**Kick-off: four-axis delta picking robot**

Packaging-line builders ask us for a ceiling-hung delta robot that picks small dry goods off conveyors, turns them and sets them in trays. They want the bare mechanism and will add their own motors, controller and guarding.

**Work**
- Working space 1,300 mm across and at least 200 mm high at full width.
- Payload 3 kg, lifted at 3 g anywhere in that space.
- At least 100 picks a minute with 0.1 kg goods, repeating within ±0.2 mm.
- The tool turns half a turn either way, with 7 N m.

**Fits**
- Three 1 kW servos: 3.2 N m rated, three times that at peak, 3,000 rpm, with brake. Face: Ø95 pilot, four M8 on Ø115, Ø19 shaft.
- One 400 W servo for the turning: 1.3 N m, 3,000 rpm. Face: Ø50 pilot, four M5 on Ø70, Ø14 shaft.
- Tool face to ISO 9409-1-31.5-4-M5.
- Four M16 bolts to the customer's frame, and a way through the base for a 25 mm vacuum hose.

**Room and mass**
- Customers hang robots back to back. Their controller keeps the tools apart, but the base, drives and upper arms must never reach more than 150 mm behind the tool's centre line.
- Base no wider than 750 mm. Whole robot under 60 kg without motors.

**Use**
- Dry indoor halls, wiped down, never hosed.
- Jams and collisions will happen. Line staff should change a forearm within ten minutes, and a replacement arm or drive must go on without fitting work.

**Making**
We expect 60 a year, at a middle price. We are a machining shop with mills and lathes. There is no budget for moulds or casting patterns, and two fitters do all the assembly.

The designer's answer:

**What the loads ask**

Lifting 3 kg at 3 g puts 3 × 9.81 × 4 = 118 N on the tool face. The harder loads come from geometry: near the edge of a delta's space the rods lie at flat angles and carry several times the hung weight. Every gram that moves costs shoulder torque, so drives belong on the base and the moving parts should be mostly carbon tube, aluminium and plastic.

**Arms in a T**

The usual star has its arms 120° apart. With shoulders 250 mm from the centre and 358 mm arms, two elbows would then stand (250 + 358) × sin 30° = 304 mm behind the centre line, twice the limit. I put the side arms 180° apart and the third to the front. The rearmost point of the base is the plate's edge at 128 mm, and the elbow balls end 66 mm back.

The price is that the front arm alone bears all fore-and-aft force. I estimate up to 89 N m there to hold 3 kg at the lowest rear edge, against 47 N m at a side shoulder.

**Forearm length**

At the edge of the space a rod pair swings sideways by asin(650 / 950) = 43°. Rods of 850 mm would swing 50°. The ball runs into its neck 41° from the stud's axis, so a half-ball cup stays fully on the sphere only to 49°. That settles 950 mm.

The full width then runs from 840 to 1,090 mm under the plate's top, with a cone below it to 1,240 mm. The arms need 50° up and 98° down.

**Shoulder drives**

A bought 31:1 planetary gearbox turns 3.2 N m into 3.2 × 31 × 0.94 = 93 N m and 3,000 rpm into 580°/s. It is rated at 100 N m and 300 N m peak; the controller limits it to 280 N m. At 120 light picks a minute I estimate 78 N m peak and 48 N m rms. Its output bearings carry the whole arm.

The side drives are coaxial and face forward. A coaxial front drive would put its motor into the same corner as the left one. The front gearbox therefore has a hypoid stage, and its input rises through a window in the plate.

At 280 N m the upper arm's Ø56 × 52 tube sees 280 × 258 / 358 = 202 N m at its inner end. Over 4,420 mm³ that is 46 MPa.

Hard stops stand behind the software limits, at 58° up and 100° down. Going down, the hub meets a polyurethane sleeve on a Ø20 hardened pin. 280 N m at 40 mm is 7 kN, which 24 mm out from the bracket bends the pin to about 210 MPa.

**Joints that let go**

Ordinary rod ends don't tilt 43°, and they have play. I use Ø13 hardened ball studs in open acetal half-cups, pulled together by springs. The springs take up the 0.06 mm of play between cup and ball, and the joints run dry.

Each spring gives 3.4 N/mm × 23 mm + 8 N = 86 N, and two act at each end of a rod pair. In a crash the balls climb out, I estimate from about 0.9 kN, and the rods go back on by hand. An Ø18 × 16 high-modulus rod buckles at π² × 135,000 × 1,936 / 950² = 2.9 kN, so the joint should open first.

**Turning the tool from above**

A motor on the platform would need a moving cable, and its 10:1 gearbox alone weighs 2.1 kg against a 3 kg payload. So gearbox and motor stand on the plate, and a telescopic shaft with two universal joints goes down to the tool. The two middle yokes are in phase, which cancels the speed ripple while the platform stays level.

The motor offers 13 N m and the gearbox is rated at 20 N m; the controller limits the axis to 7 N m. Two square aluminium bars guide a square carbon tube on acetal shoes.

The working space needs 710 to 1,192 mm between the joints. The shaft gives 706 to 1,234 mm and has a buffer at each end, because near the centre line it ends the travel before the arms do. The drives can then pull it with 2 kN.

**A plate that keeps the mass down**

The base is 25 mm precision-milled 6061 plate, about 0.257 m² after cutting, so 17 kg. A steel plate of equal stiffness would be 17 mm thick and weigh 35 kg, which would take the robot to about 68 kg. Such plate keeps its two flat faces, so only holes, slots and outline are cut.

**Making sixty a year**

Without moulds or patterns, every piece of our own is cut or bent from stock. Hubs, holders and yokes are turned, then milled; brackets, elbow heads and the platform are milled. Cups and shoes are cut from acetal. This asks for open pockets, drilled depths and corners that a cutter can reach. Carbon tubes are bought to length and bonded onto spigots or into sockets, and small pins hold the angle of the round ones while the glue cures.

Gearboxes, bearings, springs, round buffers, dowels and screws are also bought.

**Pieces that go on without fitting**

Each bracket has two dowels. One sits in a reamed hole of the plate, the other in a slot 8.02 wide and 8.6 long that points at the first. Each arm hub is centred by its spigot and clocked by a dowel in a radial slot. Small errors of distance are taken up, and angle is kept. Removable pins set all four axes to zero; the fourth axis has its Ø4 holes, but its pin isn't in the model yet. The three arm pins also hold the arms up while no motor does. A loose pin could shake out on the road, so each has an M6 thread behind its Ø5 end and screws into the bracket. By estimate a side arm with half the linkage pulls at 6 N m, or 79 N at the pin's 76 mm, and 14.5 mm out from the bracket that bends the hardened pin to 93 MPa. In service the pin waits in a spare thread on the bracket's other side, and the screw that closes its hole changes places with it.

**Cables and hose**

The mechanism carries no cable. All four motors stand still, and their leads run along the customer's frame. The hose hole is Ø54, but the riser under the rotation gearbox covers part of it and leaves 30 mm free. The customer must lead the hose clear of the swinging shaft.

**Assembly and service**

1. Bond the arms and forearms.
2. Bolt each gearbox into its bracket, raise it under the plate, then bolt on the arms, each pinned 10° above level as it goes on.
3. Build the whole fourth axis on the bench and lower it through the plate's Ø80 bore. The clamp plates measure 70 mm across corners.
4. Fit the platform and tool flange, set the rods on their balls and hook in the springs.

A forearm comes off by unhooking its pair's four springs. A screw through the holder's back pushes out a worn cup.

**Check against the brief**

- Working space: met, 1,300 mm across and 250 mm high.
- 3 kg at 3 g: missed, as at full side swing an upper cup carries up to 0.88 kN and lets go at about 0.9 kN. The drives are to be tested over the 200 mm of height asked for, 840 to 1,040 mm down, where by estimate they hold with nothing to spare at the rear edge. They miss it below that: within 25 mm of that edge, from 1,040 to 1,115 mm, the limit is 2 g.
- 100 picks a minute: to be tested; estimated at 120.
- ±0.2 mm: to be tested.
- Half a turn either way: met, as nothing limits the angle.
- Turning with 7 N m: drive torque met; the shaft to be tested.
- Motor faces, tool face and M16 holes: met, with Ø95 pilot, M8 on Ø115 and Ø19 bore; Ø50, M5 on Ø70 and Ø14; M5 on Ø31.5; and four Ø18 holes.
- Hose: met with 30 mm free, if 25 mm is its outside size. If that is the bore, the buyer must give the outside size, and the hole may have to move outward.
- Behind the centre line: met, 128 mm.
- Base width: met, 670 mm.
- Mass: about 50 kg by estimate; to be weighed.
- Forearm change in ten minutes: to be tested.
- Replacement without fitting: met by the dowels and slots, if a drive is changed together with its bracket.
- Dry halls, wiped down: to be tested; the gearboxes are IP65 and the spindle bearings sealed.
- No moulds or patterns: met.
- Price, and two fitters' hours for 60 a year: not costed; both must be worked out before release.

Weak spots, of which I accept only the closed shaft's. The springs must change, and the model still has the 86 N ones. What I ask of buyers here is still unanswered.
- The front shoulder's 89 N m is almost its rated torque, so the robot must not park fully loaded in the low rear corner. Buyers must be asked to bar that in their controllers.
- At full side swing a rod pair presses its cups on with only about 110 N. By estimate an upper cup then carries up to 0.88 kN in the rated lift, hardly less than the 0.9 kN at which it lets go. A rod could then come off and throw the load in normal work, so before release it needs stronger springs, pull-tested to hold that lift with a clear margin at full swing while the ball turns, and still to let go well below the rod's 2.9 kN with the pair unswung, where they press hardest. This will cost some cup wear and make the springs harder to unhook.
- The closed shaft has 4 mm to spare.
- I estimate 0.4° of play behind the rotation gearbox and 2° of wind-up at 7 N m. Buyers must be asked whether their trays allow it.
- Without motors only the pins hold the arms up. An arm could drop on a fitter's hand, so each arm is pinned as it is bolted on, and every robot leaves us with all three pins screwed in. A pin must come out only once the motor's brake holds, but before the drive first moves, which would break it, and must go back in before a motor is taken off. Each bracket needs a warning plate that says so, which the model lacks.
- Arms raised to their stops stand about 215 mm above the plate, so the frame must leave their notches open.

design.py (build123d, millimetres) builds the pieces and their assembly, and ends with product, the parts list, where each made piece names the folder of its shop programs. Its other words: bodies: what moves as one, the first standing still; joins: how the copies of a body hold; joints: a tree, each at 0 in the pose drawn; stops: copies that meet at the end of a range; loops: pins that close a linkage; couples: gears, screws, belts and cables; springs: their two ends; order: each copy with the way it comes from, and how far; show: about six seconds of the product at work; stands: false if it is held, hung or bolted down; mounted: what a wall, door or bench holds; part_of: the larger machine; carries: the load of its use; yearly: how many are made in a year; spec: the ratings, loads, sizes and flows of such a product; tools: tool points with their payload. Part 1 of 3:

FILE: design.py
"""Four-axis delta picker with its arms in a T: 1300 mm working diameter, 3 kg, sold without motors."""
import math

from build123d import *


# ---------------------------------------------------------------- linkage
SHOULDER_R, SHOULDER_DROP = 250, 102  # shoulder axes from the centre, and under the plate's top
ARM_L, BALL_DROP = 358, 20  # elbow balls along the arm tube, and under its axis
ROD_L, ROD_GAP = 950, 120  # ball to ball along a forearm, and across a pair
PLATFORM_R = 85  # platform balls from the tool axis
ARM_RISE = 22.4
FALL_MAX = 100  # arm tubes below level, at their buffers
ARMS = {"right": 0, "front": -90, "left": 180}  # the way each arm points
LEAD = 0.5  # lead-in chamfer
SPIGOT_PLAY = 0.04  # on a diameter
BOND = 0.2  # glue gap on a diameter
TUBE_PIN, TUBE_PIN_L = 3, 8  # clocks each end piece on its round tube while the glue cures
PRESS = 0.02  # holes for pressed m6 pins and bearings are so much under size
SLOT_PLAY, SLOT_FLOAT = 0.02, 0.6  # a dowel that only clocks its piece stands in a slot, so much wider (F7) and longer than the pin
TAP_DRILL = {4: 3.3, 5: 4.2, 6: 5, 8: 6.8, 10: 8.5}
PITCH = {4: 0.7, 5: 0.8, 6: 1, 8: 1.25, 10: 1.5}
CLEAR = {5: 5.5, 6: 6.6, 8: 9, 10: 11}
COUNTERBORE = {5: 10, 6: 11}
DRILL_POINT = 140

# ---------------------------------------------------------------- base plate and riser
PLATE_T, PLATE_HALF, PLATE_BACK = 25, 335, 128
PLATE_CORNER, EDGE_R, NOTCH_R = 35, 12, 20
NOTCH_FLOOR, NOTCH_SIDE = 260, 68  # a notch from the centre, and its free side from the arm's plane
EAR_X, EAR_R, EAR_INNER_R = 285, 22, 10
WINDOW, WINDOW_R = 106, 10
FRAME_HOLE, FRAME_HOLES = 18, [(x, y) for x in (-251, 251) for y in (-300, 90)]  # for M16
HOSE_HOLE, HOSE_AT = 54, (67, 40)
SERVICE_HOLES = {6.8: [(-78, -27), (78, -27)], 12: [(-100, -50), (100, -50)], 14: [(-51, -100)]}
RISER_D, RISER_H, RISER_BOLT_R = 150, 40, 65
RISER_SPIGOT, RISER_SPIGOT_H, RISER_RELIEF, RISER_RELIEF_TO = 80, 4, 68, 18

# ---------------------------------------------------------------- bracket, about the shoulder axis in the arm's plane
BRACKET_R, BRACKET_FACE, BRACKET_T = 85, 42, 28
BRACKET_TOP = SHOULDER_DROP - PLATE_T
BRACKET_SEAT = BRACKET_FACE + BRACKET_T
GUSSET_END, GUSSET_TIP, GUSSET_FOOT, GUSSET_INSIDE = 126, 57, 19, 60
FLANGE_ROOM = 136  # round the gearbox's flange
BRACKET_BOLTS = [(-67, -56), (67, -56), (-73, -113), (73, -113)]
BRACKET_DOWELS, BRACKET_DOWEL, DOWEL_DEPTH = [(-50, -56), (50, -56)], 8, 12  # size and depth
DOWEL_DRILL, PLATE_SLOT_DEPTH = BRACKET_DOWEL - 0.2, 13  # the plate is drilled through at all six dowels
GAUGE_R, GAUGE_RISE = 76, 10  # a thread closed by a screw
GAUGE_PIN, GAUGE_DEPTH = 5, 6  # with the screw out, the lock pin passes into the hub's reamed hole, holds the arm at GAUGE_RISE and sets its zero
LOCK_L, LOCK_THREAD, LOCK_RELIEF, LOCK_RELIEF_D = 45, 12, 2, 4.6  # in service the lock pin waits in the thread on the bracket's other side
LOCK_HEAD, LOCK_HEAD_H, LOCK_SLOT = 10, 6, (1.6, 2)
GUSSET_HOLE, GUSSET_THREAD = (-85, 57), 10  # M5 in each gusset's side
BOLT_THREAD, FLANGE_THREAD = 20, 14  # thread depths
FLANGE_DOWEL, FLANGE_DOWEL_TURN, FLANGE_DOWEL_DEPTH = 6, 247.5, 10  # keeps the gearbox from slipping, and so the arm's zero
STOP_PIN, STOP_PIN_L, STOP_PIN_DEPTH, STOP_LEVER = 20, 60, 26, 40  # hardened pin behind the hub, and its lever about the shoulder
BUFFER_D, BUFFER_BORE, BUFFER_L = 38, 19, 20  # stretched over the pin; the hub's flat flank meets its whole length

# ---------------------------------------------------------------- arm gearbox, z from its seat toward the arm
PILOT_D, PILOT_L, FLANGE_D, FLANGE_T, FLANGE_SCREW_R = 100, 31, 132, 8, 61
OUTPUT_D, OUTPUT_Z, OUTPUT_RECESS, OUTPUT_SCREW_R, OUTPUT_DOWEL = 63, 40, 31.5, 25, 6  # ISO 9409-1-50-7-M6
RING_END, CASE_D, CASE_END = -28, 100, -70
OUT_STAGE, IN_STAGE, HYPOID = (0.8, 30, 30), (0.4, 24, 69), (4, 31)  # module, sun and planet teeth; pinion and crown
ANGLE_Z, ANGLE_OFFSET, ANGLE_TOP, ANGLE_END = -76, 10, 135, -104  # input axis of the angle gearbox, and its two faces
BARREL_D, NECK_D, TOWER_D, COVER_T, OIL_PLUG_AT = 86, 78, 102, 17, (57, 112)
BARREL_SEAM, BARREL_FULL, BARREL_BULGE, COVER_SCREW_R = -58, -92, 150, 31  # the barrel swells from its seam in one arc
ADAPTER, ADAPTER_H, ADAPTER_CORNER, ADAPTER_BORE = 100, 37, 5, 54
MOTOR_PILOT, MOTOR_PILOT_H, MOTOR_SCREW_R = 95, 4, 57.5  # IEC 60072 flange FF115
ADAPTER_SCREW_R, ADAPTER_SCREW_TURN, ADAPTER_GRIP = 44, 25, 10
MOTOR_THREAD = {5: 12, 8: 22}  # depths
REGISTER_H = 3  # the gearbox's spigot in its adapter
PLUG_D, PLUG_T, PLUG_HOLE, PLUG_AT = 22, 2, 12, (-14, 19)  # in line with the clamp screw
PLUG_CORE, PLUG_RIB = 11, 13.4  # the hole squeezes the rubber by 0.7 a side

# ---------------------------------------------------------------- rotation gearbox, z up from the riser
ROT_D, ROT_PILOT_L, ROT_FLANGE, ROT_FLANGE_T, ROT_SCREW_R, ROT_TURN = 66, 20, 70, 7, 41.5, 45
ROT_RING_END, ROT_CASE_D, ROT_CASE_END = 59, 74, 75  # the flange screws and their driver pass outside the case
ROT_SHAFT, ROT_SHOULDER, ROT_SHAFT_L, ROT_SHAFT_TAP = 16, 24, 28, 12.5  # centre thread DIN 332 DR M5
ROT_STAGE = (0.5, 12, 48)
SMALL_ADAPTER, SMALL_ADAPTER_H, SMALL_CORNER, SMALL_BORE = 80, 29, 9, 38
SMALL_PILOT, SMALL_MOTOR_R, SMALL_SCREW_R, SMALL_SCREW_TURN, SMALL_PLUG_AT = 50, 35, 32, 22, (-7, 15)

# ---------------------------------------------------------------- upper arm, x along the tube
TUBE_D, TUBE_BORE, TUBE_FROM, TUBE_TO = 56, 52, 100, 350
HUB_R, HUB_OUTSIDE, HUB_FLANK = 36, 29, 30
HUB_SEAT = BRACKET_SEAT - OUTPUT_Z
HUB_WAIST, HUB_FLARE, HUB_FLARE_R = (82, 31), (54, 44), 60  # (x, radius) of the turned body
HUB_SLOPE_FROM, HUB_HEEL, HUB_GRIP, HUB_FACET = 34, 12, 10, 12  # the outer flat is twice HUB_FACET high, between two bevels
HUB_SPIGOT_L, HUB_BORE, HUB_BORE_END, HUB_PILOT_H, HUB_DOWEL_DEPTH = 35, 42, 36, 3, 8
HEAD_BAR, HEAD_HALF, HEAD_CROWN = 16, 33, 3
HEAD_SPIGOT_L, HEAD_BORE = 25, 46
ARM_PIN_AT = 12  # from each end of the tube, underneath: the balls lie parallel to the shoulder axis

# ---------------------------------------------------------------- ball joints and forearms
BALL_D, NECK, NECK_R, STUD_D, STUD_COLLAR, STUD_FLATS, STUD_CONE = 13, 6.5, 3, 14, 5, 12, 11.5
STUD_L = ROD_GAP / 2 - HEAD_HALF
BALL_FLAT = 14  # degrees from the pole to the edge of a small flat
STUD_THREAD, STUD_RELIEF, STUD_RELIEF_D, STUD_TAP = 15, 2.5, 6.2, 17
CUP_D, CUP_DEPTH, CUP_POINT, CUP_BACK = 17, 4.5, 118, 3  # the seat is a full half ball, its rim flush with the holder's flat
CUP_PRESS, CUP_PLAY = 0.08, 0.14  # pressing the cup in closes its play on the ball to 0.06
CUP_BEAD, CUP_BEAD_AT, CUP_BEAD_W, CUP_RAMP = 17.3, 3.5, 0.3, 15  # a low bead keeps the cup in; its ramp lets a screw push it out
CUP_GROOVE, CUP_GROOVE_AT, CUP_GROOVE_W = 17.6, 3, 1.2  # in the holder
CUP_DRILL = CUP_D - 0.5  # ahead of the boring head
HOLDER_END_D, HOLDER_D, HOLDER_MOUTH_D, HOLDER_L = 23, 25, 21, 86
HOLDER_FLAT, HOLDER_RAMP = 24, 42
SOCKET_FROM, HOLDER_BORE, HOLDER_BORE_FROM = 58, 12, 42
ROD_D, ROD_BORE = 18, 16
ROD_PIN_AT, ROD_PIN_X = 8, 11.5  # from each end of the tube, and flush with the holder: both cups face one way
GROOVE_AT, GROOVE_W, PIVOT_X = 49, 3.2, 12.3
WIRE, WIRE_BEND = 3, 6
STIRRUP_HALF, STIRRUP_LEG, STIRRUP_L, STIRRUP_NOSE, STIRRUP_GAP = 16.5, 17, 34, 11.5, 2
SPRING_D, SPRING_WIRE, SPRING_COILS, SPRING_Y = 13, 1.8, 20, 7  # wire and coils
SPRING_L = ROD_GAP + 2 * PIVOT_X - 2 * STIRRUP_L

# ---------------------------------------------------------------- platform and tool flange, z from the plane of the balls
PLATFORM_FILLET, LIGHT_FROM, LIGHT_HALF, LIGHT_R = 10, 38, 26, 8
BOSS_D, BOSS_END = 48, -28
BEARING_BORE, BEARING_D, BEARING_W, BEARING_TOP, LIP_D = 15, 32, 9, 5, 28  # 6002, sealed
JOURNAL_PLAY = 0.005  # only the outer rings are pressed; the inner ones slide on and are clamped
SPACER_L, INNER_SPACER_D, OUTER_SPACER_BORE, SPACER_PLAY = 5, 19.5, 28, 0.1
BEARING_END = BEARING_TOP - 2 * BEARING_W - SPACER_L
CLIP_GROOVE, CLIP_SLOT, CLIP_T = 33.7, 1.3, 1.2  # DIN 472
TOOL_D, TOOL_TOP, TOOL_FACE = 45, -30, -50
TOOL_SCREW_R, TOOL_RECESS, TOOL_RECESS_H, TOOL_DOWEL, TOOL_DOWEL_DEPTH, TOOL_THREAD = 15.75, 20, 10, 5, 6, 10  # ISO 9409-1-31.5-4-M5, 5 deep under the end screw
TOOL_HUB_D, TOOL_HUB_TOP = 31, -20  # round the key, inside the platform's boss
SPINDLE_END_D, SPINDLE_END, SPINDLE_KEY, SPINDLE_KEY_Z, SPINDLE_TAP = 12, -39.5, (4, 20, 2.5, 1.8), -28.5, 14  # DIN 6885, in a light press fit
SET_SCREW_Z, END_WASHER = -35, 2
ZERO_PIN, ZERO_Z, ZERO_DEPTH = 4, -24, 4  # a pin from behind, through the boss into the tool flange, sets the fourth axis for zeroing

# ---------------------------------------------------------------- telescopic shaft, yokes about the middle of their cross
UPPER_CROSS, LOWER_CROSS = 42, 38  # under the plate's top; above the platform balls
FORK_D, FORK_T, FORK_GAP, FORK_ARCH, FORK_END = 44, 16, 30, 8, 25
PIN_D, BUSH_D, BUSH_L, BUSH_FLANGE, BUSH_T = 8, 10, 7.5, 15, 1
BUSH_PRESS, BUSH_PLAY = 0.03, 0.06  # the tight eye closes its bush to about 8.03; both bushes of a fork are then reamed in line to 8.03 H7, and run free on the m6 pin
SPIDER, SPIDER_T, SPIDER_CORNER, SPIDER_LEAD = 27.9, 14, 7, 1  # 0.1 of end play between the bushes
INPUT_HUB_D, INPUT_KEY, INPUT_KEY_Z, KEYWAY_END, CHIP_ROOM = 32, (5, 16, 3, 2.3), 46, 36, (22, 4)  # DIN 6885, in a light press fit
INPUT_SCREW_SEAT = 24  # an end screw from inside the fork draws the yoke up to the shaft's shoulder
INPUT_TOP = UPPER_CROSS + RISER_H - ROT_SHOULDER
INPUT_BORE_END = INPUT_TOP - ROT_SHAFT_L - 0.5
BAR, BAR_WALL, BAR_X, BAR_L, BAR_FROM = 15, 1.5, 23, 642, 28  # wall and upper end
CLAMP_W, CLAMP_H, CLAMP_IN, CLAMP_OUT, CLAMP_SINK, CLAMP_SLOT = 64, 30, 6.5, 14, 3, (4, 1)
WAIST, COLLAR, SHANK_D, SHANK_BORE = 20, 3, 30.8, 16
PINCH = 0.08  # the head yoke's waist is so much thicker, so the plates always grip it
SLIDE_W, SLIDE_T, SLIDE_TOP, SLIDE_PLAY = 28, 24, 8, 0.2  # the split bush
INNER, INNER_WALL, INNER_L, INNER_R = 16, 2, 595, 2.5  # wall and length
NOSE_D, NOSE_END, TENON_L, TENON_R = 24, 27, 30, 1.5
TENON = INNER - 2 * INNER_WALL - BOND  # glued at both ends of the tube
SLIDER_W, SLIDER_T, SLIDER_H, SLIDER_R, SLIDER_PIN = 60, 38, 18, 3, 3
SHOE_T, SHOE_H, SHOE_R, SHOE_RELIEF, SHOE_PLAY, SHOE_END_PLAY = 4, 16, 3.5, 4, 0.03, 0.1  # a plastic shoe round each bar, its play as set
GIB_X, GIB_L, GIB_ROOM, GIB_DIMPLE = 24, 8, 0.4, (6.1, 2)  # a set screw holds each shoe, and closes one leg on its bar to take up tolerance and wear
HEAD_BUFFER_D, HEAD_BUFFER_L, HEAD_BUFFER_OUT, HEAD_BUFFER_SEAT = 14, 30, 5, (13.5, 8)  # cushions the closing shaft
STROKE_BUFFER_L, STROKE_BUFFER_BORE, STROKE_BUFFER_R = 20, 15.8, 3  # under the slider, cushions the opening shaft

UP = (Align.CENTER, Align.CENTER, Align.MIN)
DOWN = (Align.CENTER, Align.CENTER, Align.MAX)


def sin(degrees):
    return math.sin(math.radians(degrees))


def cos(degrees):
    return math.cos(math.radians(degrees))


def tan(degrees):
    return math.tan(math.radians(degrees))


def ring_of(radius, count, start=0):
    return [(radius * cos(start + 360 * k / count), radius * sin(start + 360 * k / count)) for k in range(count)]


def face_at(point, normal):
    return Plane(origin=point, z_dir=normal).location


def on_mount(arm, x, y):
    """A point of an arm's bracket, in the plate's coordinates."""
    return {"right": (SHOULDER_R + x, y), "front": (y, -SHOULDER_R - x), "left": (x - SHOULDER_R, y)}[arm]


def hub_tangent():
    """Where the hub's flank leaves its round heel."""
    return math.degrees(math.atan2(HUB_FLANK, TUBE_FROM) + math.acos(HUB_R / math.hypot(TUBE_FROM, HUB_FLANK)))


# Behind the controller's limits, one flank of the hub meets the floor of its notch going up, and the other meets the buffer going down.
_edge = (BRACKET_TOP, NOTCH_FLOOR - SHOULDER_R)
RISE_MAX = round(math.degrees(math.atan2(*_edge) + math.acos(HUB_R / math.hypot(*_edge))) - hub_tangent(), 1)
_across, _flank = HUB_R + BUFFER_D / 2, FALL_MAX + hub_tangent()
STOP_AT = (_across * cos(_flank) + STOP_LEVER * sin(_flank), STOP_LEVER * cos(_flank) - _across * sin(_flank))
GAUGE_AT = (GAUGE_R * cos(GAUGE_RISE), GAUGE_R * sin(GAUGE_RISE))
FLANGE_DOWEL_AT = (FLANGE_SCREW_R * cos(FLANGE_DOWEL_TURN), FLANGE_SCREW_R * sin(FLANGE_DOWEL_TURN))
WINDOW_AT = on_mount("front", -ANGLE_OFFSET, ANGLE_Z - BRACKET_SEAT)


# ================================================================ features
def turned(*outline):
    """A body of revolution about z from (radius, z) corners; a third number is the radius of the arc that leads there."""
    with BuildPart(mode=Mode.PRIVATE) as body:
        with BuildSketch(Plane.XZ):
            with BuildLine():
                for a, b in zip(outline, outline[1:] + outline[:1]):
                    RadiusArc(a[:2], b[:2], b[2]) if len(b) > 2 else Line(a[:2], b[:2])
            make_face()
        revolve(axis=Axis.Z)
    return body.part


def drilled(d, depth, point=DRILL_POINT):
    """A blind hole down from z = 0, with the drill's point."""
    return turned((0, 0), (d / 2, 0), (d / 2, -depth), (0, -depth - d / 2 / tan(point / 2)))


def hole_depth(size, depth):
    return depth + 3 * PITCH[size]


def tapped(size, depth):
    """A blind thread down from z = 0, drilled three pitches deeper."""
    core, deep = TAP_DRILL[size] / 2, hole_depth(size, depth)
    return turned((0, 0), (size / 2, 0), (size / 2, -depth), (core, -depth), (core, -deep), (0, -deep - core / tan(DRILL_POINT / 2)))


def reamed(d, depth):
    """A blind dowel hole down from z = 0, with its lead-in."""
    core = round(d) / 2 - 0.1
    return turned((0, 0), (d / 2 + LEAD, 0), (d / 2, -LEAD), (d / 2, -depth), (core, -depth), (core, -depth - 1), (0, -depth - 1 - core / tan(DRILL_POINT / 2)))


def slotted(d, depth):
    """A blind slot for a dowel, down from z = 0, with its lead-in: it holds the pin along y and leaves it free along x."""
    with BuildPart(mode=Mode.PRIVATE) as slot:
        with BuildSketch():
            SlotOverall(d + SLOT_FLOAT, d + SLOT_PLAY)
        extrude(amount=-depth)
        with BuildSketch():
            SlotOverall(d + SLOT_FLOAT + 2 * LEAD, d + SLOT_PLAY + 2 * LEAD)
        extrude(amount=-2 * LEAD, taper=45)
    return slot.part


def lead_in(d):
    """The chamfer at the mouth of a bore that runs down from z = 0."""
    return turned((0, 0), (d / 2 + LEAD, 0), (d / 2 - LEAD, -2 * LEAD), (0, -2 * LEAD))


def sleeve(outside, bore, z0, z1):
    return turned((bore / 2, z0), (outside / 2, z0), (outside / 2, z1), (bore / 2, z1))


def hexagon(across, z0, z1):
    with BuildPart(mode=Mode.PRIVATE) as prism:
        with BuildSketch(Plane.XY.offset(z0)):
            RegularPolygon(across / 2, 6, major_radius=False)
        extrude(amount=z1 - z0)
    return prism.part


def cut(tool, *places):
    with Locations(*(places or [(0, 0, 0)])):
        add(tool, mode=Mode.SUBTRACT)


def rounded_outline(corners):
    """A face from (x, y, corner radius) points."""
    with BuildSketch(mode=Mode.PRIVATE) as flat:
        Polygon(*[c[:2] for c in corners], align=None)
        for x, y, radius in corners:
            if radius:
                fillet(flat.vertices().sort_by_distance((x, y, 0))[0], radius)
    return flat.sketch


# ================================================================ base
def plate_outline():
    def side(s):
        return [(s * PLATE_HALF, -PLATE_HALF, PLATE_CORNER), (s * PLATE_HALF, -BRACKET_FACE, EDGE_R), (s * NOTCH_FLOOR, -BRACKET_FACE, NOTCH_R),
                (s * NOTCH_FLOOR, NOTCH_SIDE, EDGE_R), (s * EAR_X, NOTCH_SIDE, EAR_INNER_R), (s * EAR_X, PLATE_BACK, EAR_R)]
    notch = [(-BRACKET_FACE, -PLATE_HALF, EDGE_R), (-BRACKET_FACE, -NOTCH_FLOOR, NOTCH_R), (NOTCH_SIDE, -NOTCH_FLOOR, NOTCH_R), (NOTCH_SIDE, -PLATE_HALF, EDGE_R)]
    return notch + side(1) + side(-1)[::-1]


PLATE_BOLTS = [on_mount(arm, *p) for arm in ARMS for p in BRACKET_BOLTS]
# One dowel places each bracket, in a reamed hole. The other clocks it, in a slot in the underside that points at the first
PLATE_DOWELS = [on_mount(arm, *BRACKET_DOWELS[0]) for arm in ARMS]
PLATE_SLOTS = [(*on_mount(arm, *BRACKET_DOWELS[1]), a) for arm, a in ARMS.items()]  # x, y and the way it points


def make_base_plate():
    with BuildPart() as plate:
        with BuildSketch():
            add(rounded_outline(plate_outline()))
            with Locations(WINDOW_AT):
                RectangleRounded(WINDOW, WINDOW, WINDOW_R, mode=Mode.SUBTRACT)
        extrude(amount=-PLATE_T)
        holes = {RISER_SPIGOT: [(0, 0)], HOSE_HOLE: [HOSE_AT], FRAME_HOLE: FRAME_HOLES, **SERVICE_HOLES,
                 CLEAR[10]: PLATE_BOLTS, DOWEL_DRILL: [p[:2] for p in PLATE_SLOTS], BRACKET_DOWEL: PLATE_DOWELS + ring_of(RISER_BOLT_R, 4)}  # dowels, and M8 for the riser
        for d, places in holes.items():
            with Locations(*places):
                Hole(d / 2)
        cut(lead_in(RISER_SPIGOT))
        cut(lead_in(BRACKET_DOWEL), *[face_at((*p, -PLATE_T), (0, 0, -1)) for p in PLATE_DOWELS])
        cut(slotted(BRACKET_DOWEL, PLATE_SLOT_DEPTH), *[Pos(x, y, -PLATE_T) * Rot(180, 0, a) for x, y, a in PLATE_SLOTS])
    return plate.part


def make_bracket():
    with BuildPart() as bracket:
        with BuildSketch(Plane.XZ.offset(BRACKET_FACE)):
            with BuildLine():
                Polyline((BRACKET_R, 0), (BRACKET_R, BRACKET_TOP), (-BRACKET_R, BRACKET_TOP), (-BRACKET_R, 0))
                CenterArc((0, 0), BRACKET_R, 180, 180)
            make_face()
        extrude(amount=GUSSET_END - BRACKET_FACE)
        fillet(bracket.faces().sort_by(Axis.Y)[-1].edges().sort_by(Axis.Z)[:-1], EDGE_R)
        with BuildSketch(Plane.YZ):  # slope of the two gussets
            Polygon((-BRACKET_SEAT, -BRACKET_R), (-BRACKET_SEAT, GUSSET_FOOT), (-GUSSET_END, GUSSET_TIP), (-GUSSET_END, -BRACKET_R), align=None)
        extrude(amount=BRACKET_R, both=True, mode=Mode.SUBTRACT)
        with BuildSketch(Plane.XZ.offset(BRACKET_SEAT)):  # room between them
            Circle(FLANGE_ROOM / 2)
            Rectangle(2 * GUSSET_INSIDE, BRACKET_TOP, align=(Align.CENTER, Align.MIN))
        extrude(amount=GUSSET_END, mode=Mode.SUBTRACT)
        seat = lambda x, z: face_at((x, -BRACKET_SEAT, z), (0, -1, 0))
        with Locations(seat(0, 0)):
            Hole(PILOT_D / 2, BRACKET_T)
        cut(lead_in(PILOT_D), seat(0, 0))
        cut(tapped(5, FLANGE_THREAD), *[seat(*p) for p in ring_of(FLANGE_SCREW_R, 8)])
        cut(reamed(FLANGE_DOWEL - PRESS, FLANGE_DOWEL_DEPTH), seat(FLANGE_DOWEL_AT[0], -FLANGE_DOWEL_AT[1]))
        cut(tapped(6, FLANGE_THREAD), *[seat(s * GAUGE_AT[0], GAUGE_AT[1]) for s in (-1, 1)])
        either_hand = lambda x, z: [face_at((s * x, -BRACKET_FACE, z), (0, 1, 0)) for s in (-1, 1)]
        cut(reamed(GAUGE_PIN, BRACKET_T), *either_hand(*GAUGE_AT))
        with Locations(*either_hand(*STOP_AT)):
            Hole((STOP_PIN - PRESS) / 2, STOP_PIN_DEPTH)
        cut(lead_in(STOP_PIN), *either_hand(*STOP_AT))
        cut(tapped(5, GUSSET_THREAD), *[face_at((s * BRACKET_R, *GUSSET_HOLE), (s, 0, 0)) for s in (-1, 1)])
        cut(tapped(10, BOLT_THREAD), *[(*p, BRACKET_TOP) for p in BRACKET_BOLTS])
        cut(drilled(TAP_DRILL[10], BRACKET_TOP / 2), *[(*p, BRACKET_TOP) for p in BRACKET_BOLTS[2:]])  # out through the gussets
        cut(reamed(BRACKET_DOWEL - PRESS, DOWEL_DEPTH), *[(*p, BRACKET_TOP) for p in BRACKET_DOWELS])
    return bracket.part


def make_lock_pin():
    """Its head stands on z = 0; the M6 thread and the plain end point down."""
    r, neck, head = (GAUGE_PIN - SLOT_PLAY) / 2, LOCK_RELIEF_D / 2, LOCK_HEAD / 2
    with BuildPart() as pin:
        add(turned((0, -LOCK_L), (r - LEAD, -LOCK_L), (r, LEAD - LOCK_L), (r, -LOCK_THREAD - LEAD), (3, -LOCK_THREAD), (3, -LOCK_RELIEF), (neck, -LOCK_RELIEF), (neck, 0),
                   (head, 0), (head, LOCK_HEAD_H - LEAD), (head - LEAD, LOCK_HEAD_H), (0, LOCK_HEAD_H)))
        with Locations((0, 0, LOCK_HEAD_H)):  # for a screwdriver
            Box(2 * LOCK_HEAD, *LOCK_SLOT, align=DOWN, mode=Mode.SUBTRACT)
    return pin.part


def make_riser():
    bore, spigot = ROT_D / 2, (RISER_SPIGOT - SPIGOT_PLAY) / 2
    with BuildPart() as riser:
        add(turned((bore, RISER_RELIEF_TO), (RISER_RELIEF / 2, RISER_RELIEF_TO), (RISER_RELIEF / 2, -RISER_SPIGOT_H), (spigot - LEAD, -RISER_SPIGOT_H), (spigot, LEAD - RISER_SPIGOT_H), (spigot, 0), (RISER_D / 2, 0),
                   (RISER_D / 2, RISER_H - LEAD), (RISER_D / 2 - LEAD, RISER_H), (bore + LEAD, RISER_H), (bore, RISER_H - LEAD)))
        with Locations(*[(*p, RISER_H) for p in ring_of(RISER_BOLT_R, 4)]):
            Hole(CLEAR[8] / 2)
        cut(tapped(5, FLANGE_THREAD), *[(*p, RISER_H) for p in ring_of(ROT_SCREW_R, 4)])
    return riser.part


def adapter(size, height, corner, bore, pilot, motor_r, motor_screw, screw_r, screw_turn, screw, plug_at):
    """A motor adapter on z = 0: pilot and four threads for the motor, four sunk screws, and a side hole to the clamp screw."""
    with BuildPart() as block:
        with BuildSketch() as flat:
            Rectangle(size, size)
            chamfer(flat.vertices(), corner)
        extrude(amount=height)
        with Locations((0, 0, height)):
            CounterBoreHole(bore / 2, pilot / 2, MOTOR_PILOT_H)
        cut(lead_in(pilot), (0, 0, height))
        cut(lead_in(bore), face_at((0, 0, 0), (0, 0, -1)))
        cut(tapped(motor_screw, MOTOR_THREAD[motor_screw]), *[(*p, height) for p in ring_of(motor_r, 4, 45)])
        with Locations(*[(*p, height) for p in ring_of(screw_r, 4, screw_turn)]):
            CounterBoreHole(CLEAR[screw] / 2, COUNTERBORE[screw] / 2, height - ADAPTER_GRIP)
        with Locations(face_at((size / 2, *plug_at), (1, 0, 0))):
            CounterBoreHole(PLUG_HOLE / 2, PLUG_D / 2, PLUG_T, size / 2)
    return block.part


ARM_ADAPTER = (ADAPTER, ADAPTER_H, ADAPTER_CORNER, ADAPTER_BORE, MOTOR_PILOT, MOTOR_SCREW_R, 8, ADAPTER_SCREW_R, ADAPTER_SCREW_TURN, 6, PLUG_AT)
ROTATION_ADAPTER = (SMALL_ADAPTER, SMALL_ADAPTER_H, SMALL_CORNER, SMALL_BORE, SMALL_PILOT, SMALL_MOTOR_R, 5, SMALL_SCREW_R, SMALL_SCREW_TURN, 5, SMALL_PLUG_AT)


def make_arm_adapter():
    return adapter(*ARM_ADAPTER)


def make_rotation_adapter():
    return adapter(*ROTATION_ADAPTER)


# ================================================================ upper arm
def hub_profile():
    """(radius, x) of the hub as turned, from the tube's end inward."""
    spigot, end = (TUBE_BORE - BOND) / 2, TUBE_FROM + HUB_SPIGOT_L
    return [(spigot - 2 * LEAD, end), (spigot, end - 2 * LEAD), (spigot, TUBE_FROM), (TUBE_D / 2, TUBE_FROM), HUB_WAIST[::-1], (*HUB_FLARE[::-1], -HUB_FLARE_R), (HUB_FLARE[1], -HUB_R - 1)]


def make_arm_hub():
    end, a = TUBE_FROM + HUB_SPIGOT_L, hub_tangent()
    with BuildPart() as hub:
        add(turned(*hub_profile(), (0, -HUB_R - 1), (0, HUB_BORE_END), (HUB_BORE / 2, HUB_BORE_END), (HUB_BORE / 2, end)), rotation=(0, 90, 0))
        with BuildSketch(Plane.XZ) as heel:
            with BuildLine():
                CenterArc((0, 0), HUB_R, a, 360 - 2 * a)
                Polyline((HUB_R * cos(a), -HUB_R * sin(a)), (TUBE_FROM, -HUB_FLANK), (end, -HUB_FLANK), (end, HUB_FLANK), (TUBE_FROM, HUB_FLANK), (HUB_R * cos(a), HUB_R * sin(a)))
            make_face()
        extrude(heel.sketch, amount=2 * HUB_R, both=True, mode=Mode.INTERSECT)
        with BuildSketch() as side:  # seat, outer flat and the slope down to the heel
            Polygon((-HUB_R, -HUB_SEAT), (end, -HUB_SEAT), (end, HUB_OUTSIDE), (HUB_SLOPE_FROM, HUB_OUTSIDE), (-HUB_R, HUB_HEEL - HUB_SEAT), align=None)
        extrude(side.sketch, amount=2 * HUB_R, both=True, mode=Mode.INTERSECT)
        with BuildSketch(Plane.YZ) as bevels:
            Polygon((HUB_OUTSIDE, HUB_FACET), (HUB_OUTSIDE, HUB_FACET + HUB_R), (HUB_OUTSIDE - HUB_R, HUB_FACET + HUB_R), align=None)
            mirror(about=Plane.XZ)
        extrude(bevels.sketch, amount=TUBE_FROM, both=True, mode=Mode.SUBTRACT)
        seat = lambda x, z: face_at((x, -HUB_SEAT, z), (0, -1, 0))
        pilot = (OUTPUT_RECESS - SPIGOT_PLAY) / 2  # ISO 9409-1-50-7-M6
        with Locations(seat(0, 0)):
            add(turned((0, 0), (pilot, 0), (pilot, HUB_PILOT_H - LEAD), (pilot - LEAD, HUB_PILOT_H), (0, HUB_PILOT_H)))
        with Locations(*[face_at((x, HUB_OUTSIDE, z), (0, 1, 0)) for x, z in ring_of(OUTPUT_SCREW_R, 8)[1:]]):
            CounterBoreHole(CLEAR[6] / 2, COUNTERBORE[6] / 2, HUB_OUTSIDE + HUB_SEAT - HUB_GRIP)
        cut(slotted(OUTPUT_DOWEL, HUB_DOWEL_DEPTH), Pos(OUTPUT_SCREW_R, -HUB_SEAT, 0) * Rot(90, 0, 0))  # the pilot centres the arm, the dowel clocks it
        cut(reamed(GAUGE_PIN, GAUGE_DEPTH), seat(GAUGE_R, 0))
        with Locations((TUBE_FROM + ARM_PIN_AT, 0, 0)):  # through both walls, for either hand
            Cylinder((TUBE_PIN - PRESS) / 2, TUBE_D, mode=Mode.SUBTRACT)
    return hub.part


ARM_PINS = (TUBE_FROM + ARM_PIN_AT, TUBE_TO - ARM_PIN_AT)


def make_arm_tube():
    with BuildPart() as tube:
        add(sleeve(TUBE_D, TUBE_BORE, 0, TUBE_TO - TUBE_FROM))
        with Locations(*[face_at((0, -TUBE_D / 2, x - TUBE_FROM), (0, -1, 0)) for x in ARM_PINS]):
            Hole(TUBE_PIN / 2, TUBE_PIN_L)
    return tube.part


def head_tangent():
    """Where the flank of the elbow head leaves its round crown."""
    low = HEAD_BAR / 2 - BALL_DROP
    return math.degrees(math.atan2(low, HEAD_HALF) + math.acos(TUBE_D / 2 / math.hypot(HEAD_HALF, low)))


def make_elbow_head():
    """About the tube's end: z along the tube, y up, the ball studs along x."""
    r, a, high, low = TUBE_D / 2, head_tangent(), HEAD_BAR / 2 - BALL_DROP, -HEAD_BAR / 2 - BALL_DROP
    spigot = (TUBE_BORE - BOND) / 2
    with BuildPart() as head:
        with BuildSketch():
            with BuildLine():
                CenterArc((0, 0), r, a, 180 - 2 * a)
                Polyline((-r * cos(a), r * sin(a)), (-HEAD_HALF, high), (-HEAD_HALF, low), (HEAD_HALF, low), (HEAD_HALF, high), (r * cos(a), r * sin(a)))
            make_face()
        extrude(amount=HEAD_BAR)
        with BuildSketch(Plane.YZ):
            Polygon((high, HEAD_BAR), (r, HEAD_CROWN), (r, HEAD_BAR), align=None)
        extrude(amount=HEAD_HALF, both=True, mode=Mode.SUBTRACT)
        add(turned((HEAD_BORE / 2, 0), (HEAD_BORE / 2, -HEAD_SPIGOT_L), (spigot - 2 * LEAD, -HEAD_SPIGOT_L), (spigot, 2 * LEAD - HEAD_SPIGOT_L), (spigot, 0)))
        cut(tapped(8, STUD_TAP), *[face_at((s * HEAD_HALF, -BALL_DROP, ARM_L - TUBE_TO), (s, 0, 0)) for s in (-1, 1)])
        with Locations(face_at((0, -r, -ARM_PIN_AT), (0, -1, 0))):
            Hole((TUBE_PIN - PRESS) / 2, TUBE_PIN_L)
    return head.part


# ================================================================ ball joints and forearms
NECK_ANGLE = math.degrees(math.asin((NECK / 2 + NECK_R) / (BALL_D / 2 + NECK_R)))  # where the ball runs into its neck
NECK_AT = STUD_L - (BALL_D / 2 + NECK_R) * cos(NECK_ANGLE)


def make_ball_stud():
    root, top = STUD_RELIEF_D / 2, STUD_L + BALL_D / 2 * cos(BALL_FLAT)
    with BuildPart() as stud:
        add(turned((0, -STUD_THREAD), (3, -STUD_THREAD), (4, 1 - STUD_THREAD), (4, -STUD_RELIEF),
                   (root + LEAD, -STUD_RELIEF), (root, LEAD - STUD_RELIEF, LEAD), (root, -LEAD), (root + LEAD, 0, LEAD),
                   (STUD_D / 2, 0), (STUD_D / 2, STUD_COLLAR), (STUD_CONE / 2, STUD_COLLAR), (NECK / 2, NECK_AT),
                   (BALL_D / 2 * sin(NECK_ANGLE), STUD_L - BALL_D / 2 * cos(NECK_ANGLE), NECK_R), (BALL_D / 2 * sin(BALL_FLAT), top, -BALL_D / 2), (0, top)))
        with Locations(*[(0, s * (STUD_FLATS + STUD_D) / 2, 0) for s in (-1, 1)]):  # spanner flats
            Box(STUD_D, STUD_D, STUD_COLLAR, align=UP, mode=Mode.SUBTRACT)
    return stud.part


CUP_DRILL_DEPTH = CUP_DEPTH + (CUP_D - CUP_DRILL) / 2 / tan(CUP_POINT / 2)


def cup_profile():
    """(radius, z) from the flat on its back, along the cone of its seat, up a lead-in, over the bead and down its ramp, to the rim."""
    r = (CUP_D + CUP_PRESS) / 2
    bead = [(CUP_BEAD / 2, -CUP_BEAD_AT - CUP_BEAD_W), (CUP_BEAD / 2, -CUP_BEAD_AT), (r, (CUP_BEAD / 2 - r) / tan(CUP_RAMP) - CUP_BEAD_AT)]
    return [(x, -CUP_DEPTH - (CUP_D / 2 - x) / tan(CUP_POINT / 2)) for x in (CUP_BACK / 2, CUP_D / 2 - LEAD)] + bead + [(r, 0)]


def make_cup():
    """About the ball's centre, open toward +z."""
    seat = (BALL_D + CUP_PLAY) / 2
    with BuildPart() as cup:
        add(turned((0, cup_profile()[0][1]), *cup_profile(), (0, 0)))
        cut(turned((0, 0), (seat, 0), (0, -seat, seat)))
    return cup.part


def holder_profile():
    """(radius, z) from the ball's end to the mouth."""
    r = HOLDER_END_D / 2
    return [(0, -r), (r, 0, -r), (HOLDER_D / 2, GROOVE_AT), (HOLDER_MOUTH_D / 2, HOLDER_L)]


def make_cup_holder():
    """About the ball's centre: z along the rod, the cup opens toward +x."""
    socket, r = (ROD_D + BOND) / 2, HOLDER_D / 2
    with BuildPart() as holder:
        add(turned(*holder_profile(), (socket + LEAD, HOLDER_L), (socket, HOLDER_L - LEAD), (socket, SOCKET_FROM), (0, SOCKET_FROM)))
        cut(drilled(HOLDER_BORE, SOCKET_FROM - HOLDER_BORE_FROM), (0, 0, SOCKET_FROM))
        with BuildSketch(Plane.XZ):  # flat and ramp that clear the stud; groove for the stirrup
            Polygon((0, -r), (r, -r), (r, HOLDER_RAMP), (0, HOLDER_FLAT), align=None)
            with Locations((-PIVOT_X - (GROOVE_W - WIRE) / 2 - GROOVE_W / 2, GROOVE_AT)):
                SlotCenterToCenter(GROOVE_W, GROOVE_W)
        extrude(amount=r, both=True, mode=Mode.SUBTRACT)
        cut(drilled(CUP_DRILL, CUP_DRILL_DEPTH, CUP_POINT), face_at((0, 0, 0), (1, 0, 0)))
        with Locations(face_at((0, 0, 0), (1, 0, 0))):
            Hole(CUP_D / 2, CUP_DEPTH)
        cut(lead_in(CUP_D), face_at((0, 0, 0), (1, 0, 0)))
        cut(sleeve(CUP_GROOVE, 0, -CUP_GROOVE_W, 0), face_at((-CUP_GROOVE_AT, 0, 0), (1, 0, 0)))
        with Locations(face_at((0, 0, 0), (1, 0, 0))):
            Hole(2)  # M4: a screw pushes a worn cup out
        with Locations(face_at((r, 0, SOCKET_FROM + ROD_PIN_AT), (1, 0, 0))):
            Hole((TUBE_PIN - PRESS) / 2, TUBE_PIN_L)
    return holder.part


def make_forearm_tube():
    length = ROD_L - 2 * SOCKET_FROM
    with BuildPart() as tube:
        add(sleeve(ROD_D, ROD_BORE, 0, length))
        with Locations(*[face_at((ROD_D / 2, 0, z), (1, 0, 0)) for z in (ROD_PIN_AT, length - ROD_PIN_AT)]):
            Hole(TUBE_PIN / 2, TUBE_PIN_L)
    return tube.part


def stirrup_corners():
    half = [(0, STIRRUP_HALF), (STIRRUP_LEG, STIRRUP_HALF), (STIRRUP_L, STIRRUP_NOSE), (STIRRUP_L, STIRRUP_GAP / 2)]
    return [(x, -y) for x, y in half[::-1]] + half


def make_stirrup():
    """Rocks about y; the springs hook on its two ends."""
    with BuildPart() as stirrup:
        with BuildLine() as path:
            FilletPolyline(*stirrup_corners(), radius=WIRE_BEND)
        with BuildSketch(Plane(origin=stirrup_corners()[0], z_dir=(0, -1, 0))):
            Circle(WIRE / 2)
        sweep(path=path.wire())
    return stirrup.part


def make_spring():
    """Extension spring at its fitted length, hooked on wires along y at z = 0 and z = SPRING_L."""
    r = (SPRING_D - SPRING_WIRE) / 2
    eye = r - (SPRING_WIRE + WIRE) / 2
    first, turns = eye + r + 0.7, 8 * SPRING_COILS
    hook = [(r * cos(a), 0, eye - r * sin(a)) for a in range(210, -1, -30)] + [(r, 0.3, first - 3)]
    coil = [(r * cos(45 * k), r * sin(45 * k), first + (SPRING_L - 2 * first) * k / turns) for k in range(1, turns)]
    with BuildPart() as spring:
        with BuildLine() as path:
            Spline(*hook, *coil, *[(x, -y, SPRING_L - z) for x, y, z in hook[::-1]])
        with BuildSketch(Plane(origin=path.line @ 0, z_dir=path.line % 0)):
            Circle(SPRING_WIRE / 2)
        sweep(path=path.line, is_frenet=True)
    return spring.part


# ================================================================ platform
def platform_outline():
    end, w = PLATFORM_R + HEAD_BAR / 2, HEAD_HALF
    half = [(w, -end, 0), (w, -w, PLATFORM_FILLET), (end, -w, 0), (end, w, 0)]
    return half + [(-x, y, r) for x, y, r in half[::-1]]


LIGHT_TO = PLATFORM_R - HEAD_BAR / 2
PLATFORM_STUDS = [((PLATFORM_R * cos(a) - s * HEAD_HALF * sin(a), PLATFORM_R * sin(a) + s * HEAD_HALF * cos(a), 0), (-s * sin(a), s * cos(a), 0)) for a in ARMS.values() for s in (-1, 1)]


def make_platform():
    r, top, ledge = (BEARING_D - PRESS) / 2, HEAD_BAR / 2, BEARING_END - CLIP_T
    with BuildPart() as platform:
        with BuildSketch():
            add(rounded_outline(platform_outline()))
            with Locations(*[Rot(0, 0, a) * Pos((LIGHT_FROM + LIGHT_TO) / 2, 0) for a in ARMS.values()]):
                RectangleRounded(LIGHT_TO - LIGHT_FROM, 2 * LIGHT_HALF, LIGHT_R, mode=Mode.SUBTRACT)
        extrude(amount=top, both=True)
        Cylinder(BOSS_D / 2, -BOSS_END, align=DOWN)
        cut(turned((0, BOSS_END), (r + LEAD, BOSS_END), (r, BOSS_END + LEAD), (r, ledge), (CLIP_GROOVE / 2, ledge), (CLIP_GROOVE / 2, ledge + CLIP_SLOT),
                   (r, ledge + CLIP_SLOT), (r, BEARING_TOP), (LIP_D / 2, BEARING_TOP), (LIP_D / 2, top), (0, top)))
        cut(tapped(8, STUD_TAP), *[face_at(*stud) for stud in PLATFORM_STUDS])
        with Locations(face_at((0, BOSS_D / 2, ZERO_Z), (0, 1, 0))):
            Hole(ZERO_PIN / 2, BOSS_D / 2)
    return platform.part


def make_inner_spacer():
    return sleeve(INNER_SPACER_D, BEARING_BORE + SPACER_PLAY, 0, SPACER_L)


def make_outer_spacer():
    return sleeve(BEARING_D - SPACER_PLAY, OUTER_SPACER_BORE, 0, SPACER_L)


def flange_back():
    """(radius, z) from the nose that clamps the bearings, over the hub, out to the rim."""
    nose, hub = INNER_SPACER_D / 2, TOOL_HUB_D / 2
    return [(nose, BEARING_END), (nose, TOOL_HUB_TOP), (hub - LEAD, TOOL_HUB_TOP), (hub, TOOL_HUB_TOP - LEAD), (hub, TOOL_TOP), (TOOL_D / 2 - LEAD, TOOL_TOP)]


def make_tool_flange():
    bore, floor, r = SPINDLE_END_D / 2, TOOL_FACE + TOOL_RECESS_H, TOOL_D / 2
    with BuildPart() as flange:
        add(turned((TOOL_RECESS / 2 + LEAD, TOOL_FACE), (r - LEAD, TOOL_FACE), (r, TOOL_FACE + LEAD), (r, TOOL_TOP - LEAD), *flange_back()[::-1],
                   (bore + LEAD, BEARING_END), (bore, BEARING_END - LEAD), (bore, floor), (TOOL_RECESS / 2, floor), (TOOL_RECESS / 2, TOOL_FACE + LEAD)))
        with Locations((0, 0, floor)):
            Box(bore + SPINDLE_KEY[3], SPINDLE_KEY[0], BEARING_END - floor, align=(Align.MIN, Align.CENTER, Align.MIN), mode=Mode.SUBTRACT)
        cut(tapped(5, TOOL_THREAD), *[face_at((*p, TOOL_FACE), (0, 0, -1)) for p in ring_of(TOOL_SCREW_R, 4, 45)])
        cut(reamed(TOOL_DOWEL, TOOL_DOWEL_DEPTH), face_at((0, TOOL_SCREW_R, TOOL_FACE), (0, 0, -1)))
        with Locations(face_at((r, 0, SET_SCREW_Z), (1, 0, 0))):
            Hole(2, r)  # M4 onto the key
        zero = face_at((-TOOL_HUB_D / 2, 0, ZERO_Z), (-1, 0, 0))
        cut(drilled(ZERO_PIN, ZERO_DEPTH, 118), zero)
        cut(lead_in(ZERO_PIN), zero)
    return flange.part


# ================================================================ telescopic shaft
def dome(d):
    """The fork's turned outside, as (radius, z) up to a shank of diameter d."""
    r = FORK_D / 2
    return [(r, -FORK_T / 2), (r, FORK_ARCH), (d / 2, FORK_ARCH + math.sqrt(r * r - d * d / 4), -r)]


def yoke(profile):
    """A fork with its pin along x, on a turned shank that points to +z."""
    with BuildPart(mode=Mode.PRIVATE) as fork:
        add(turned((0, -FORK_T / 2), *profile, (0, profile[-1][1])))
        with BuildSketch(Plane.YZ):  # two flats and the round tips
            with Locations((0, FORK_END)):
                Rectangle(2 * FORK_D, 2 * FORK_D, align=(Align.CENTER, Align.MAX))
            with Locations((0, FORK_END)):
                SlotCenterToCenter(2 * FORK_END, FORK_T, rotation=90, mode=Mode.SUBTRACT)
        extrude(amount=FORK_D, both=True, mode=Mode.SUBTRACT)
        with BuildSketch(Plane.XZ):  # arch
            with Locations((0, FORK_ARCH - FORK_GAP / 2)):
                SlotCenterToCenter(FORK_GAP, FORK_GAP, rotation=90)
        extrude(amount=FORK_D, both=True, mode=Mode.SUBTRACT)
        Cylinder((BUSH_D - BUSH_PRESS) / 2, 2 * FORK_D, rotation=(0, 90, 0), mode=Mode.SUBTRACT)
    return fork.part


def input_profile():
    r = INPUT_HUB_D / 2
    return dome(INPUT_HUB_D) + [(r, INPUT_TOP - LEAD), (r - LEAD, INPUT_TOP)]


def make_input_yoke():
    r, room = (ROT_SHAFT - PRESS) / 2, CHIP_ROOM[0] / 2
    with BuildPart() as part:
        add(yoke(input_profile()))
        cut(turned((0, INPUT_TOP), (r + LEAD, INPUT_TOP), (r, INPUT_TOP - LEAD), (r, KEYWAY_END), (room, KEYWAY_END), (room, KEYWAY_END - CHIP_ROOM[1]), (r, KEYWAY_END - CHIP_ROOM[1]),
                   (r, INPUT_BORE_END), (0, INPUT_BORE_END)))
        with Locations((0, 0, KEYWAY_END)):
            Box(ROT_SHAFT / 2 + INPUT_KEY[3], INPUT_KEY[0], INPUT_TOP - KEYWAY_END, align=(Align.MIN, Align.CENTER, Align.MIN), mode=Mode.SUBTRACT)
        with Locations(face_at((0, 0, 0), (0, 0, -1))):
            CounterBoreHole(CLEAR[5] / 2, COUNTERBORE[5] / 2, INPUT_SCREW_SEAT, INPUT_BORE_END)
    return part.part


HEAD_YOKE_END = BAR_FROM + CLAMP_H + COLLAR
HEAD_BUFFER_FROM = HEAD_YOKE_END + HEAD_BUFFER_OUT - HEAD_BUFFER_L


def head_profile():
    return dome(SHANK_D) + [(SHANK_D / 2, HEAD_YOKE_END - LEAD), (SHANK_D / 2 - LEAD, HEAD_YOKE_END)]


def make_head_yoke():
    with BuildPart() as part:
        add(yoke(head_profile()))
        with Locations(*[(0, s * (WAIST + PINCH + SHANK_D) / 2, BAR_FROM + CLAMP_H / 2) for s in (-1, 1)]):  # flats for the clamp plates
            Box(2 * SHANK_D, SHANK_D, CLAMP_H + SLIDE_PLAY, mode=Mode.SUBTRACT)
        seat, depth = HEAD_BUFFER_SEAT[0], HEAD_YOKE_END - HEAD_BUFFER_FROM
        with Locations((0, 0, HEAD_YOKE_END)):  # grips the buffer's foot and leaves the rest room to swell
            CounterBoreHole(seat / 2, SHANK_BORE / 2, depth - HEAD_BUFFER_SEAT[1], depth)
        cut(lead_in(SHANK_BORE), (0, 0, HEAD_YOKE_END))
    return part.part


def tenon():
    """Square end that enters the inner tube, standing on z = 0."""
    with BuildPart(mode=Mode.PRIVATE) as end:
        with BuildSketch():
            RectangleRounded(TENON, TENON, TENON_R)
        extrude(amount=TENON_L)
        chamfer(end.faces().sort_by(Axis.Z)[-1].edges(), LEAD)
    return end.part


def make_tube_yoke():
    with BuildPart() as part:
        add(yoke(dome(NOSE_D) + [(NOSE_D / 2, NOSE_END)]))
        with Locations((0, 0, NOSE_END)):
            add(tenon())
    return part.part


def spindle_profile():
    seat, step, end = LOWER_CROSS - BEARING_TOP, LOWER_CROSS - BEARING_END - LEAD, LOWER_CROSS - SPINDLE_END
    journal, tail = (BEARING_BORE - JOURNAL_PLAY) / 2, (SPINDLE_END_D + PRESS) / 2
    return dome(INNER_SPACER_D) + [(INNER_SPACER_D / 2, seat), (journal, seat), (journal, step - LEAD), (journal - LEAD, step), (tail, step), (tail, end - LEAD), (tail - LEAD, end)]


def make_spindle_yoke():
    width, length, depth, _ = SPINDLE_KEY
    with BuildPart() as part:
        add(yoke(spindle_profile()))
        with BuildSketch(Plane.YZ.offset(SPINDLE_END_D / 2 - depth)):
            with Locations((0, LOWER_CROSS - SPINDLE_KEY_Z)):
                SlotOverall(length, width, rotation=90)
        extrude(amount=width, mode=Mode.SUBTRACT)
        cut(tapped(5, SPINDLE_TAP), (0, 0, LOWER_CROSS - SPINDLE_END))
    return part.part

def make_spider():
    with BuildPart() as spider:
        with BuildSketch() as flat:
            Rectangle(SPIDER, SPIDER)
            chamfer(flat.vertices(), SPIDER_CORNER)
        extrude(amount=SPIDER_T / 2, both=True)
        chamfer(spider.edges().filter_by(Axis.Z, reverse=True), SPIDER_LEAD)  # leads it in between the bushes
        for turn in ((0, 90, 0), (90, 0, 0)):
            Cylinder((PIN_D - PRESS) / 2, SPIDER, rotation=turn, mode=Mode.SUBTRACT)
        cut(lead_in(PIN_D), *[face_at((x, y, 0), (x, y, 0)) for x, y in ring_of(SPIDER / 2, 4)])
    return spider.part


def make_guide_bar():
    with BuildPart() as bar:
        with BuildSketch():
            Rectangle(BAR, BAR)
            Rectangle(BAR - 2 * BAR_WALL, BAR - 2 * BAR_WALL, mode=Mode.SUBTRACT)
        extrude(amount=BAR_L)
        with Locations((0, 0, CLAMP_H / 2), (0, 0, BAR_L - CLAMP_H / 2)):
            Cylinder(CLEAR[5] / 2, BAR, rotation=(90, 0, 0), mode=Mode.SUBTRACT)
    return bar.part


CLAMP_SCREWS = [(-BAR_X, 0), (BAR_X, 0)]


def clamp_blank():
    """Its outer face up, z from the shaft's axis: channels for both bars, and for the yoke or bush between them."""
    with BuildPart(mode=Mode.PRIVATE) as plate:
        with BuildSketch(Plane.XY.offset(CLAMP_IN)):
            RectangleRounded(CLAMP_W, CLAMP_H, 1)
        extrude(amount=CLAMP_OUT - CLAMP_IN)
        Box(SLIDE_W + SLIDE_PLAY, CLAMP_H, WAIST, mode=Mode.SUBTRACT)
        with Locations(*CLAMP_SCREWS):
            Box(BAR + SLIDE_PLAY, CLAMP_H, BAR, mode=Mode.SUBTRACT)
    return plate.part


def make_clamp_plate():
    """The front plate takes both screw heads; a shallow slot runs from one to the other."""
    with BuildPart() as plate:
        add(clamp_blank())
        with Locations(*[(*p, CLAMP_OUT) for p in CLAMP_SCREWS]):
            CounterBoreHole(CLEAR[5] / 2, COUNTERBORE[5] / 2, CLAMP_SINK)
        with Locations((0, 0, CLAMP_OUT)):
            Box(2 * BAR_X, *CLAMP_SLOT, align=DOWN, mode=Mode.SUBTRACT)
    return plate.part


def make_back_plate():
    with BuildPart() as plate:
        add(clamp_blank())
        with Locations(*[(*p, CLAMP_OUT) for p in CLAMP_SCREWS]):
            Hole(2.5)  # M5
    return plate.part


def make_bush_half():
    """Its back up, z from the shaft's axis; y along the shaft from the middle of the clamp plates."""
    with BuildPart() as half:
        with Locations((0, -CLAMP_H / 2 - COLLAR)):
            Box(SLIDE_W, CLAMP_H + COLLAR + SLIDE_TOP, SLIDE_T / 2, align=(Align.CENTER, Align.MIN, Align.MIN))
        Box(INNER + SLIDE_PLAY, 4 * CLAMP_H, INNER + SLIDE_PLAY, mode=Mode.SUBTRACT)
        with Locations((0, 0, WAIST / 2)):
            Box(SLIDE_W, CLAMP_H + SLIDE_PLAY, WAIST, align=UP, mode=Mode.SUBTRACT)
    return half.part


def make_inner_tube():
    with BuildPart() as tube:
        with BuildSketch():
            RectangleRounded(INNER, INNER, INNER_R)
            RectangleRounded(INNER - 2 * INNER_WALL, INNER - 2 * INNER_WALL, INNER_R - INNER_WALL, mode=Mode.SUBTRACT)
        extrude(amount=INNER_L)
        with Locations((0, 0, INNER_L - TENON_L / 2)):
            Cylinder(SLIDER_PIN / 2, INNER, rotation=(90, 0, 0), mode=Mode.SUBTRACT)
    return tube.part


SHOE_WAY = (BAR_X - BAR / 2 - SHOE_END_PLAY, (BAR + SHOE_PLAY) / 2)  # (x, y) of a corner inside a shoe
SHOE_BACK, SHOE_HALF = SHOE_WAY[0] - SHOE_T, SHOE_WAY[1] + SHOE_T


def slider_jaws(end):
    """The room for a shoe, open toward +x as far as end."""
    return [(end, SHOE_HALF + GIB_ROOM, 0), (SHOE_BACK, SHOE_HALF + GIB_ROOM, SLIDER_R), (SHOE_BACK, -SHOE_HALF, SLIDER_R), (end, -SHOE_HALF, 0)]


def make_slider():
    """Carries a shoe on each guide bar; its tenon points to +z."""
    with BuildPart() as slider:
        with BuildSketch():
            RectangleRounded(SLIDER_W, SLIDER_T, SLIDER_R)
            jaws = rounded_outline(slider_jaws(SLIDER_W))
            add([jaws, jaws.mirror(Plane.YZ)], mode=Mode.SUBTRACT)
        extrude(amount=-SLIDER_H)
        add(tenon())
        with Locations((0, 0, TENON_L / 2)):
            Cylinder(SLIDER_PIN / 2, INNER, rotation=(90, 0, 0), mode=Mode.SUBTRACT)
        with Locations(*[face_at((s * GIB_X, SLIDER_T / 2, -SLIDER_H / 2), (0, 1, 0)) for s in (-1, 1)]):
            Hole(3, SLIDER_T / 2)  # M6
    return slider.part


def shoe_outline():
    return [(SLIDER_W / 2, SHOE_HALF, 0), (SHOE_BACK, SHOE_HALF, SHOE_R), (SHOE_BACK, -SHOE_HALF, SHOE_R), (SLIDER_W / 2, -SHOE_HALF, 0)]


def make_slide_shoe():
    """x from the shaft's axis. Its legs hinge at the two corner reliefs; the set screw stands in the dimple."""
    x, y = SHOE_WAY
    with BuildPart() as shoe:
        with BuildSketch():
            add(rounded_outline(shoe_outline()))
            with Locations((x, 0)):
                Rectangle(SLIDER_W, 2 * y, align=(Align.MIN, Align.CENTER), mode=Mode.SUBTRACT)
            with Locations((x, -y), (x, y)):
                Circle(SHOE_RELIEF / 2, mode=Mode.SUBTRACT)
        extrude(amount=SHOE_H / 2, both=True)
        with Locations(face_at((GIB_X, SHOE_HALF, 0), (0, 1, 0))):
            Hole(GIB_DIMPLE[0] / 2, GIB_DIMPLE[1])
    return shoe.part


def make_stroke_buffer():
    """Grips the inner tube, and lands on the whole top of the split bush."""
    with BuildPart() as buffer:
        with BuildSketch():
            RectangleRounded(SLIDE_W, SLIDE_T, STROKE_BUFFER_R)
            RectangleRounded(STROKE_BUFFER_BORE, STROKE_BUFFER_BORE, STROKE_BUFFER_R, mode=Mode.SUBTRACT)
        extrude(amount=STROKE_BUFFER_L)
    return buffer.part


# ================================================================ bought gearboxes, their insides
MESH = 0.2  # between two pitch circles


def pitch(stage):
    """Radii of sun, planet, planet circle and ring."""
    module, sun, planet = stage
    return module * sun / 2 - MESH / 2, module * planet / 2 - MESH / 2, module * (sun + planet) / 2, module * (sun / 2 + planet) + MESH / 2


def ratio(stage):
    return 2 + 2 * stage[2] / stage[1]


def outer_ring(bore, outside, width):
    return sleeve(outside, bore + 0.32 * (outside - bore) + 0.1, 0, width)


def inner_ring(bore, outside, width):
    return sleeve(bore + 0.32 * (outside - bore), bore, 0, width)


def lip_seal(bore, outside, width):
    a, b = bore / 2, outside / 2
    return turned((b, 0), (b, width), (a + 1, width), (a + 1, 3), (a - 0.2, 1.5), (a + 1, 0), (a + 2.5, 0), (a + 2.5, width - 1.5), (b - 2, width - 1.5), (b - 2, 0))


def planet(stage, pin, width):
    return sleeve(2 * pitch(stage)[1], pin + 0.06, 0, width)


def planet_pins(stage, pin, z0, z1):
    with Locations(*[(*p, z0) for p in ring_of(pitch(stage)[2], 3)]):
        Cylinder(pin / 2, z1 - z0, align=UP)


def clamp_hub(d, shaft, z0, z1):
    """Slit hub for the motor's shaft, open toward +z, with the hole for its clamp screw."""
    with BuildPart(mode=Mode.PRIVATE) as hub:
        add(turned((0, z0), (d / 2, z0), (d / 2, z1 - 1), (d / 2 - 1, z1), (shaft / 2 + 1, z1), (shaft / 2, z1 - 1), (shaft / 2, z0 + 1), (0, z0 + 1)))
        with Locations((0, -d / 2, z1)):
            Box(1.5, d, 0.7 * (z1 - z0), align=DOWN, mode=Mode.SUBTRACT)
        with Locations(face_at((d / 2, -(d + shaft) / 4, (z0 + z1) / 2), (1, 0, 0))):
            Hole(d / 10, d / 3)
    return hub.part
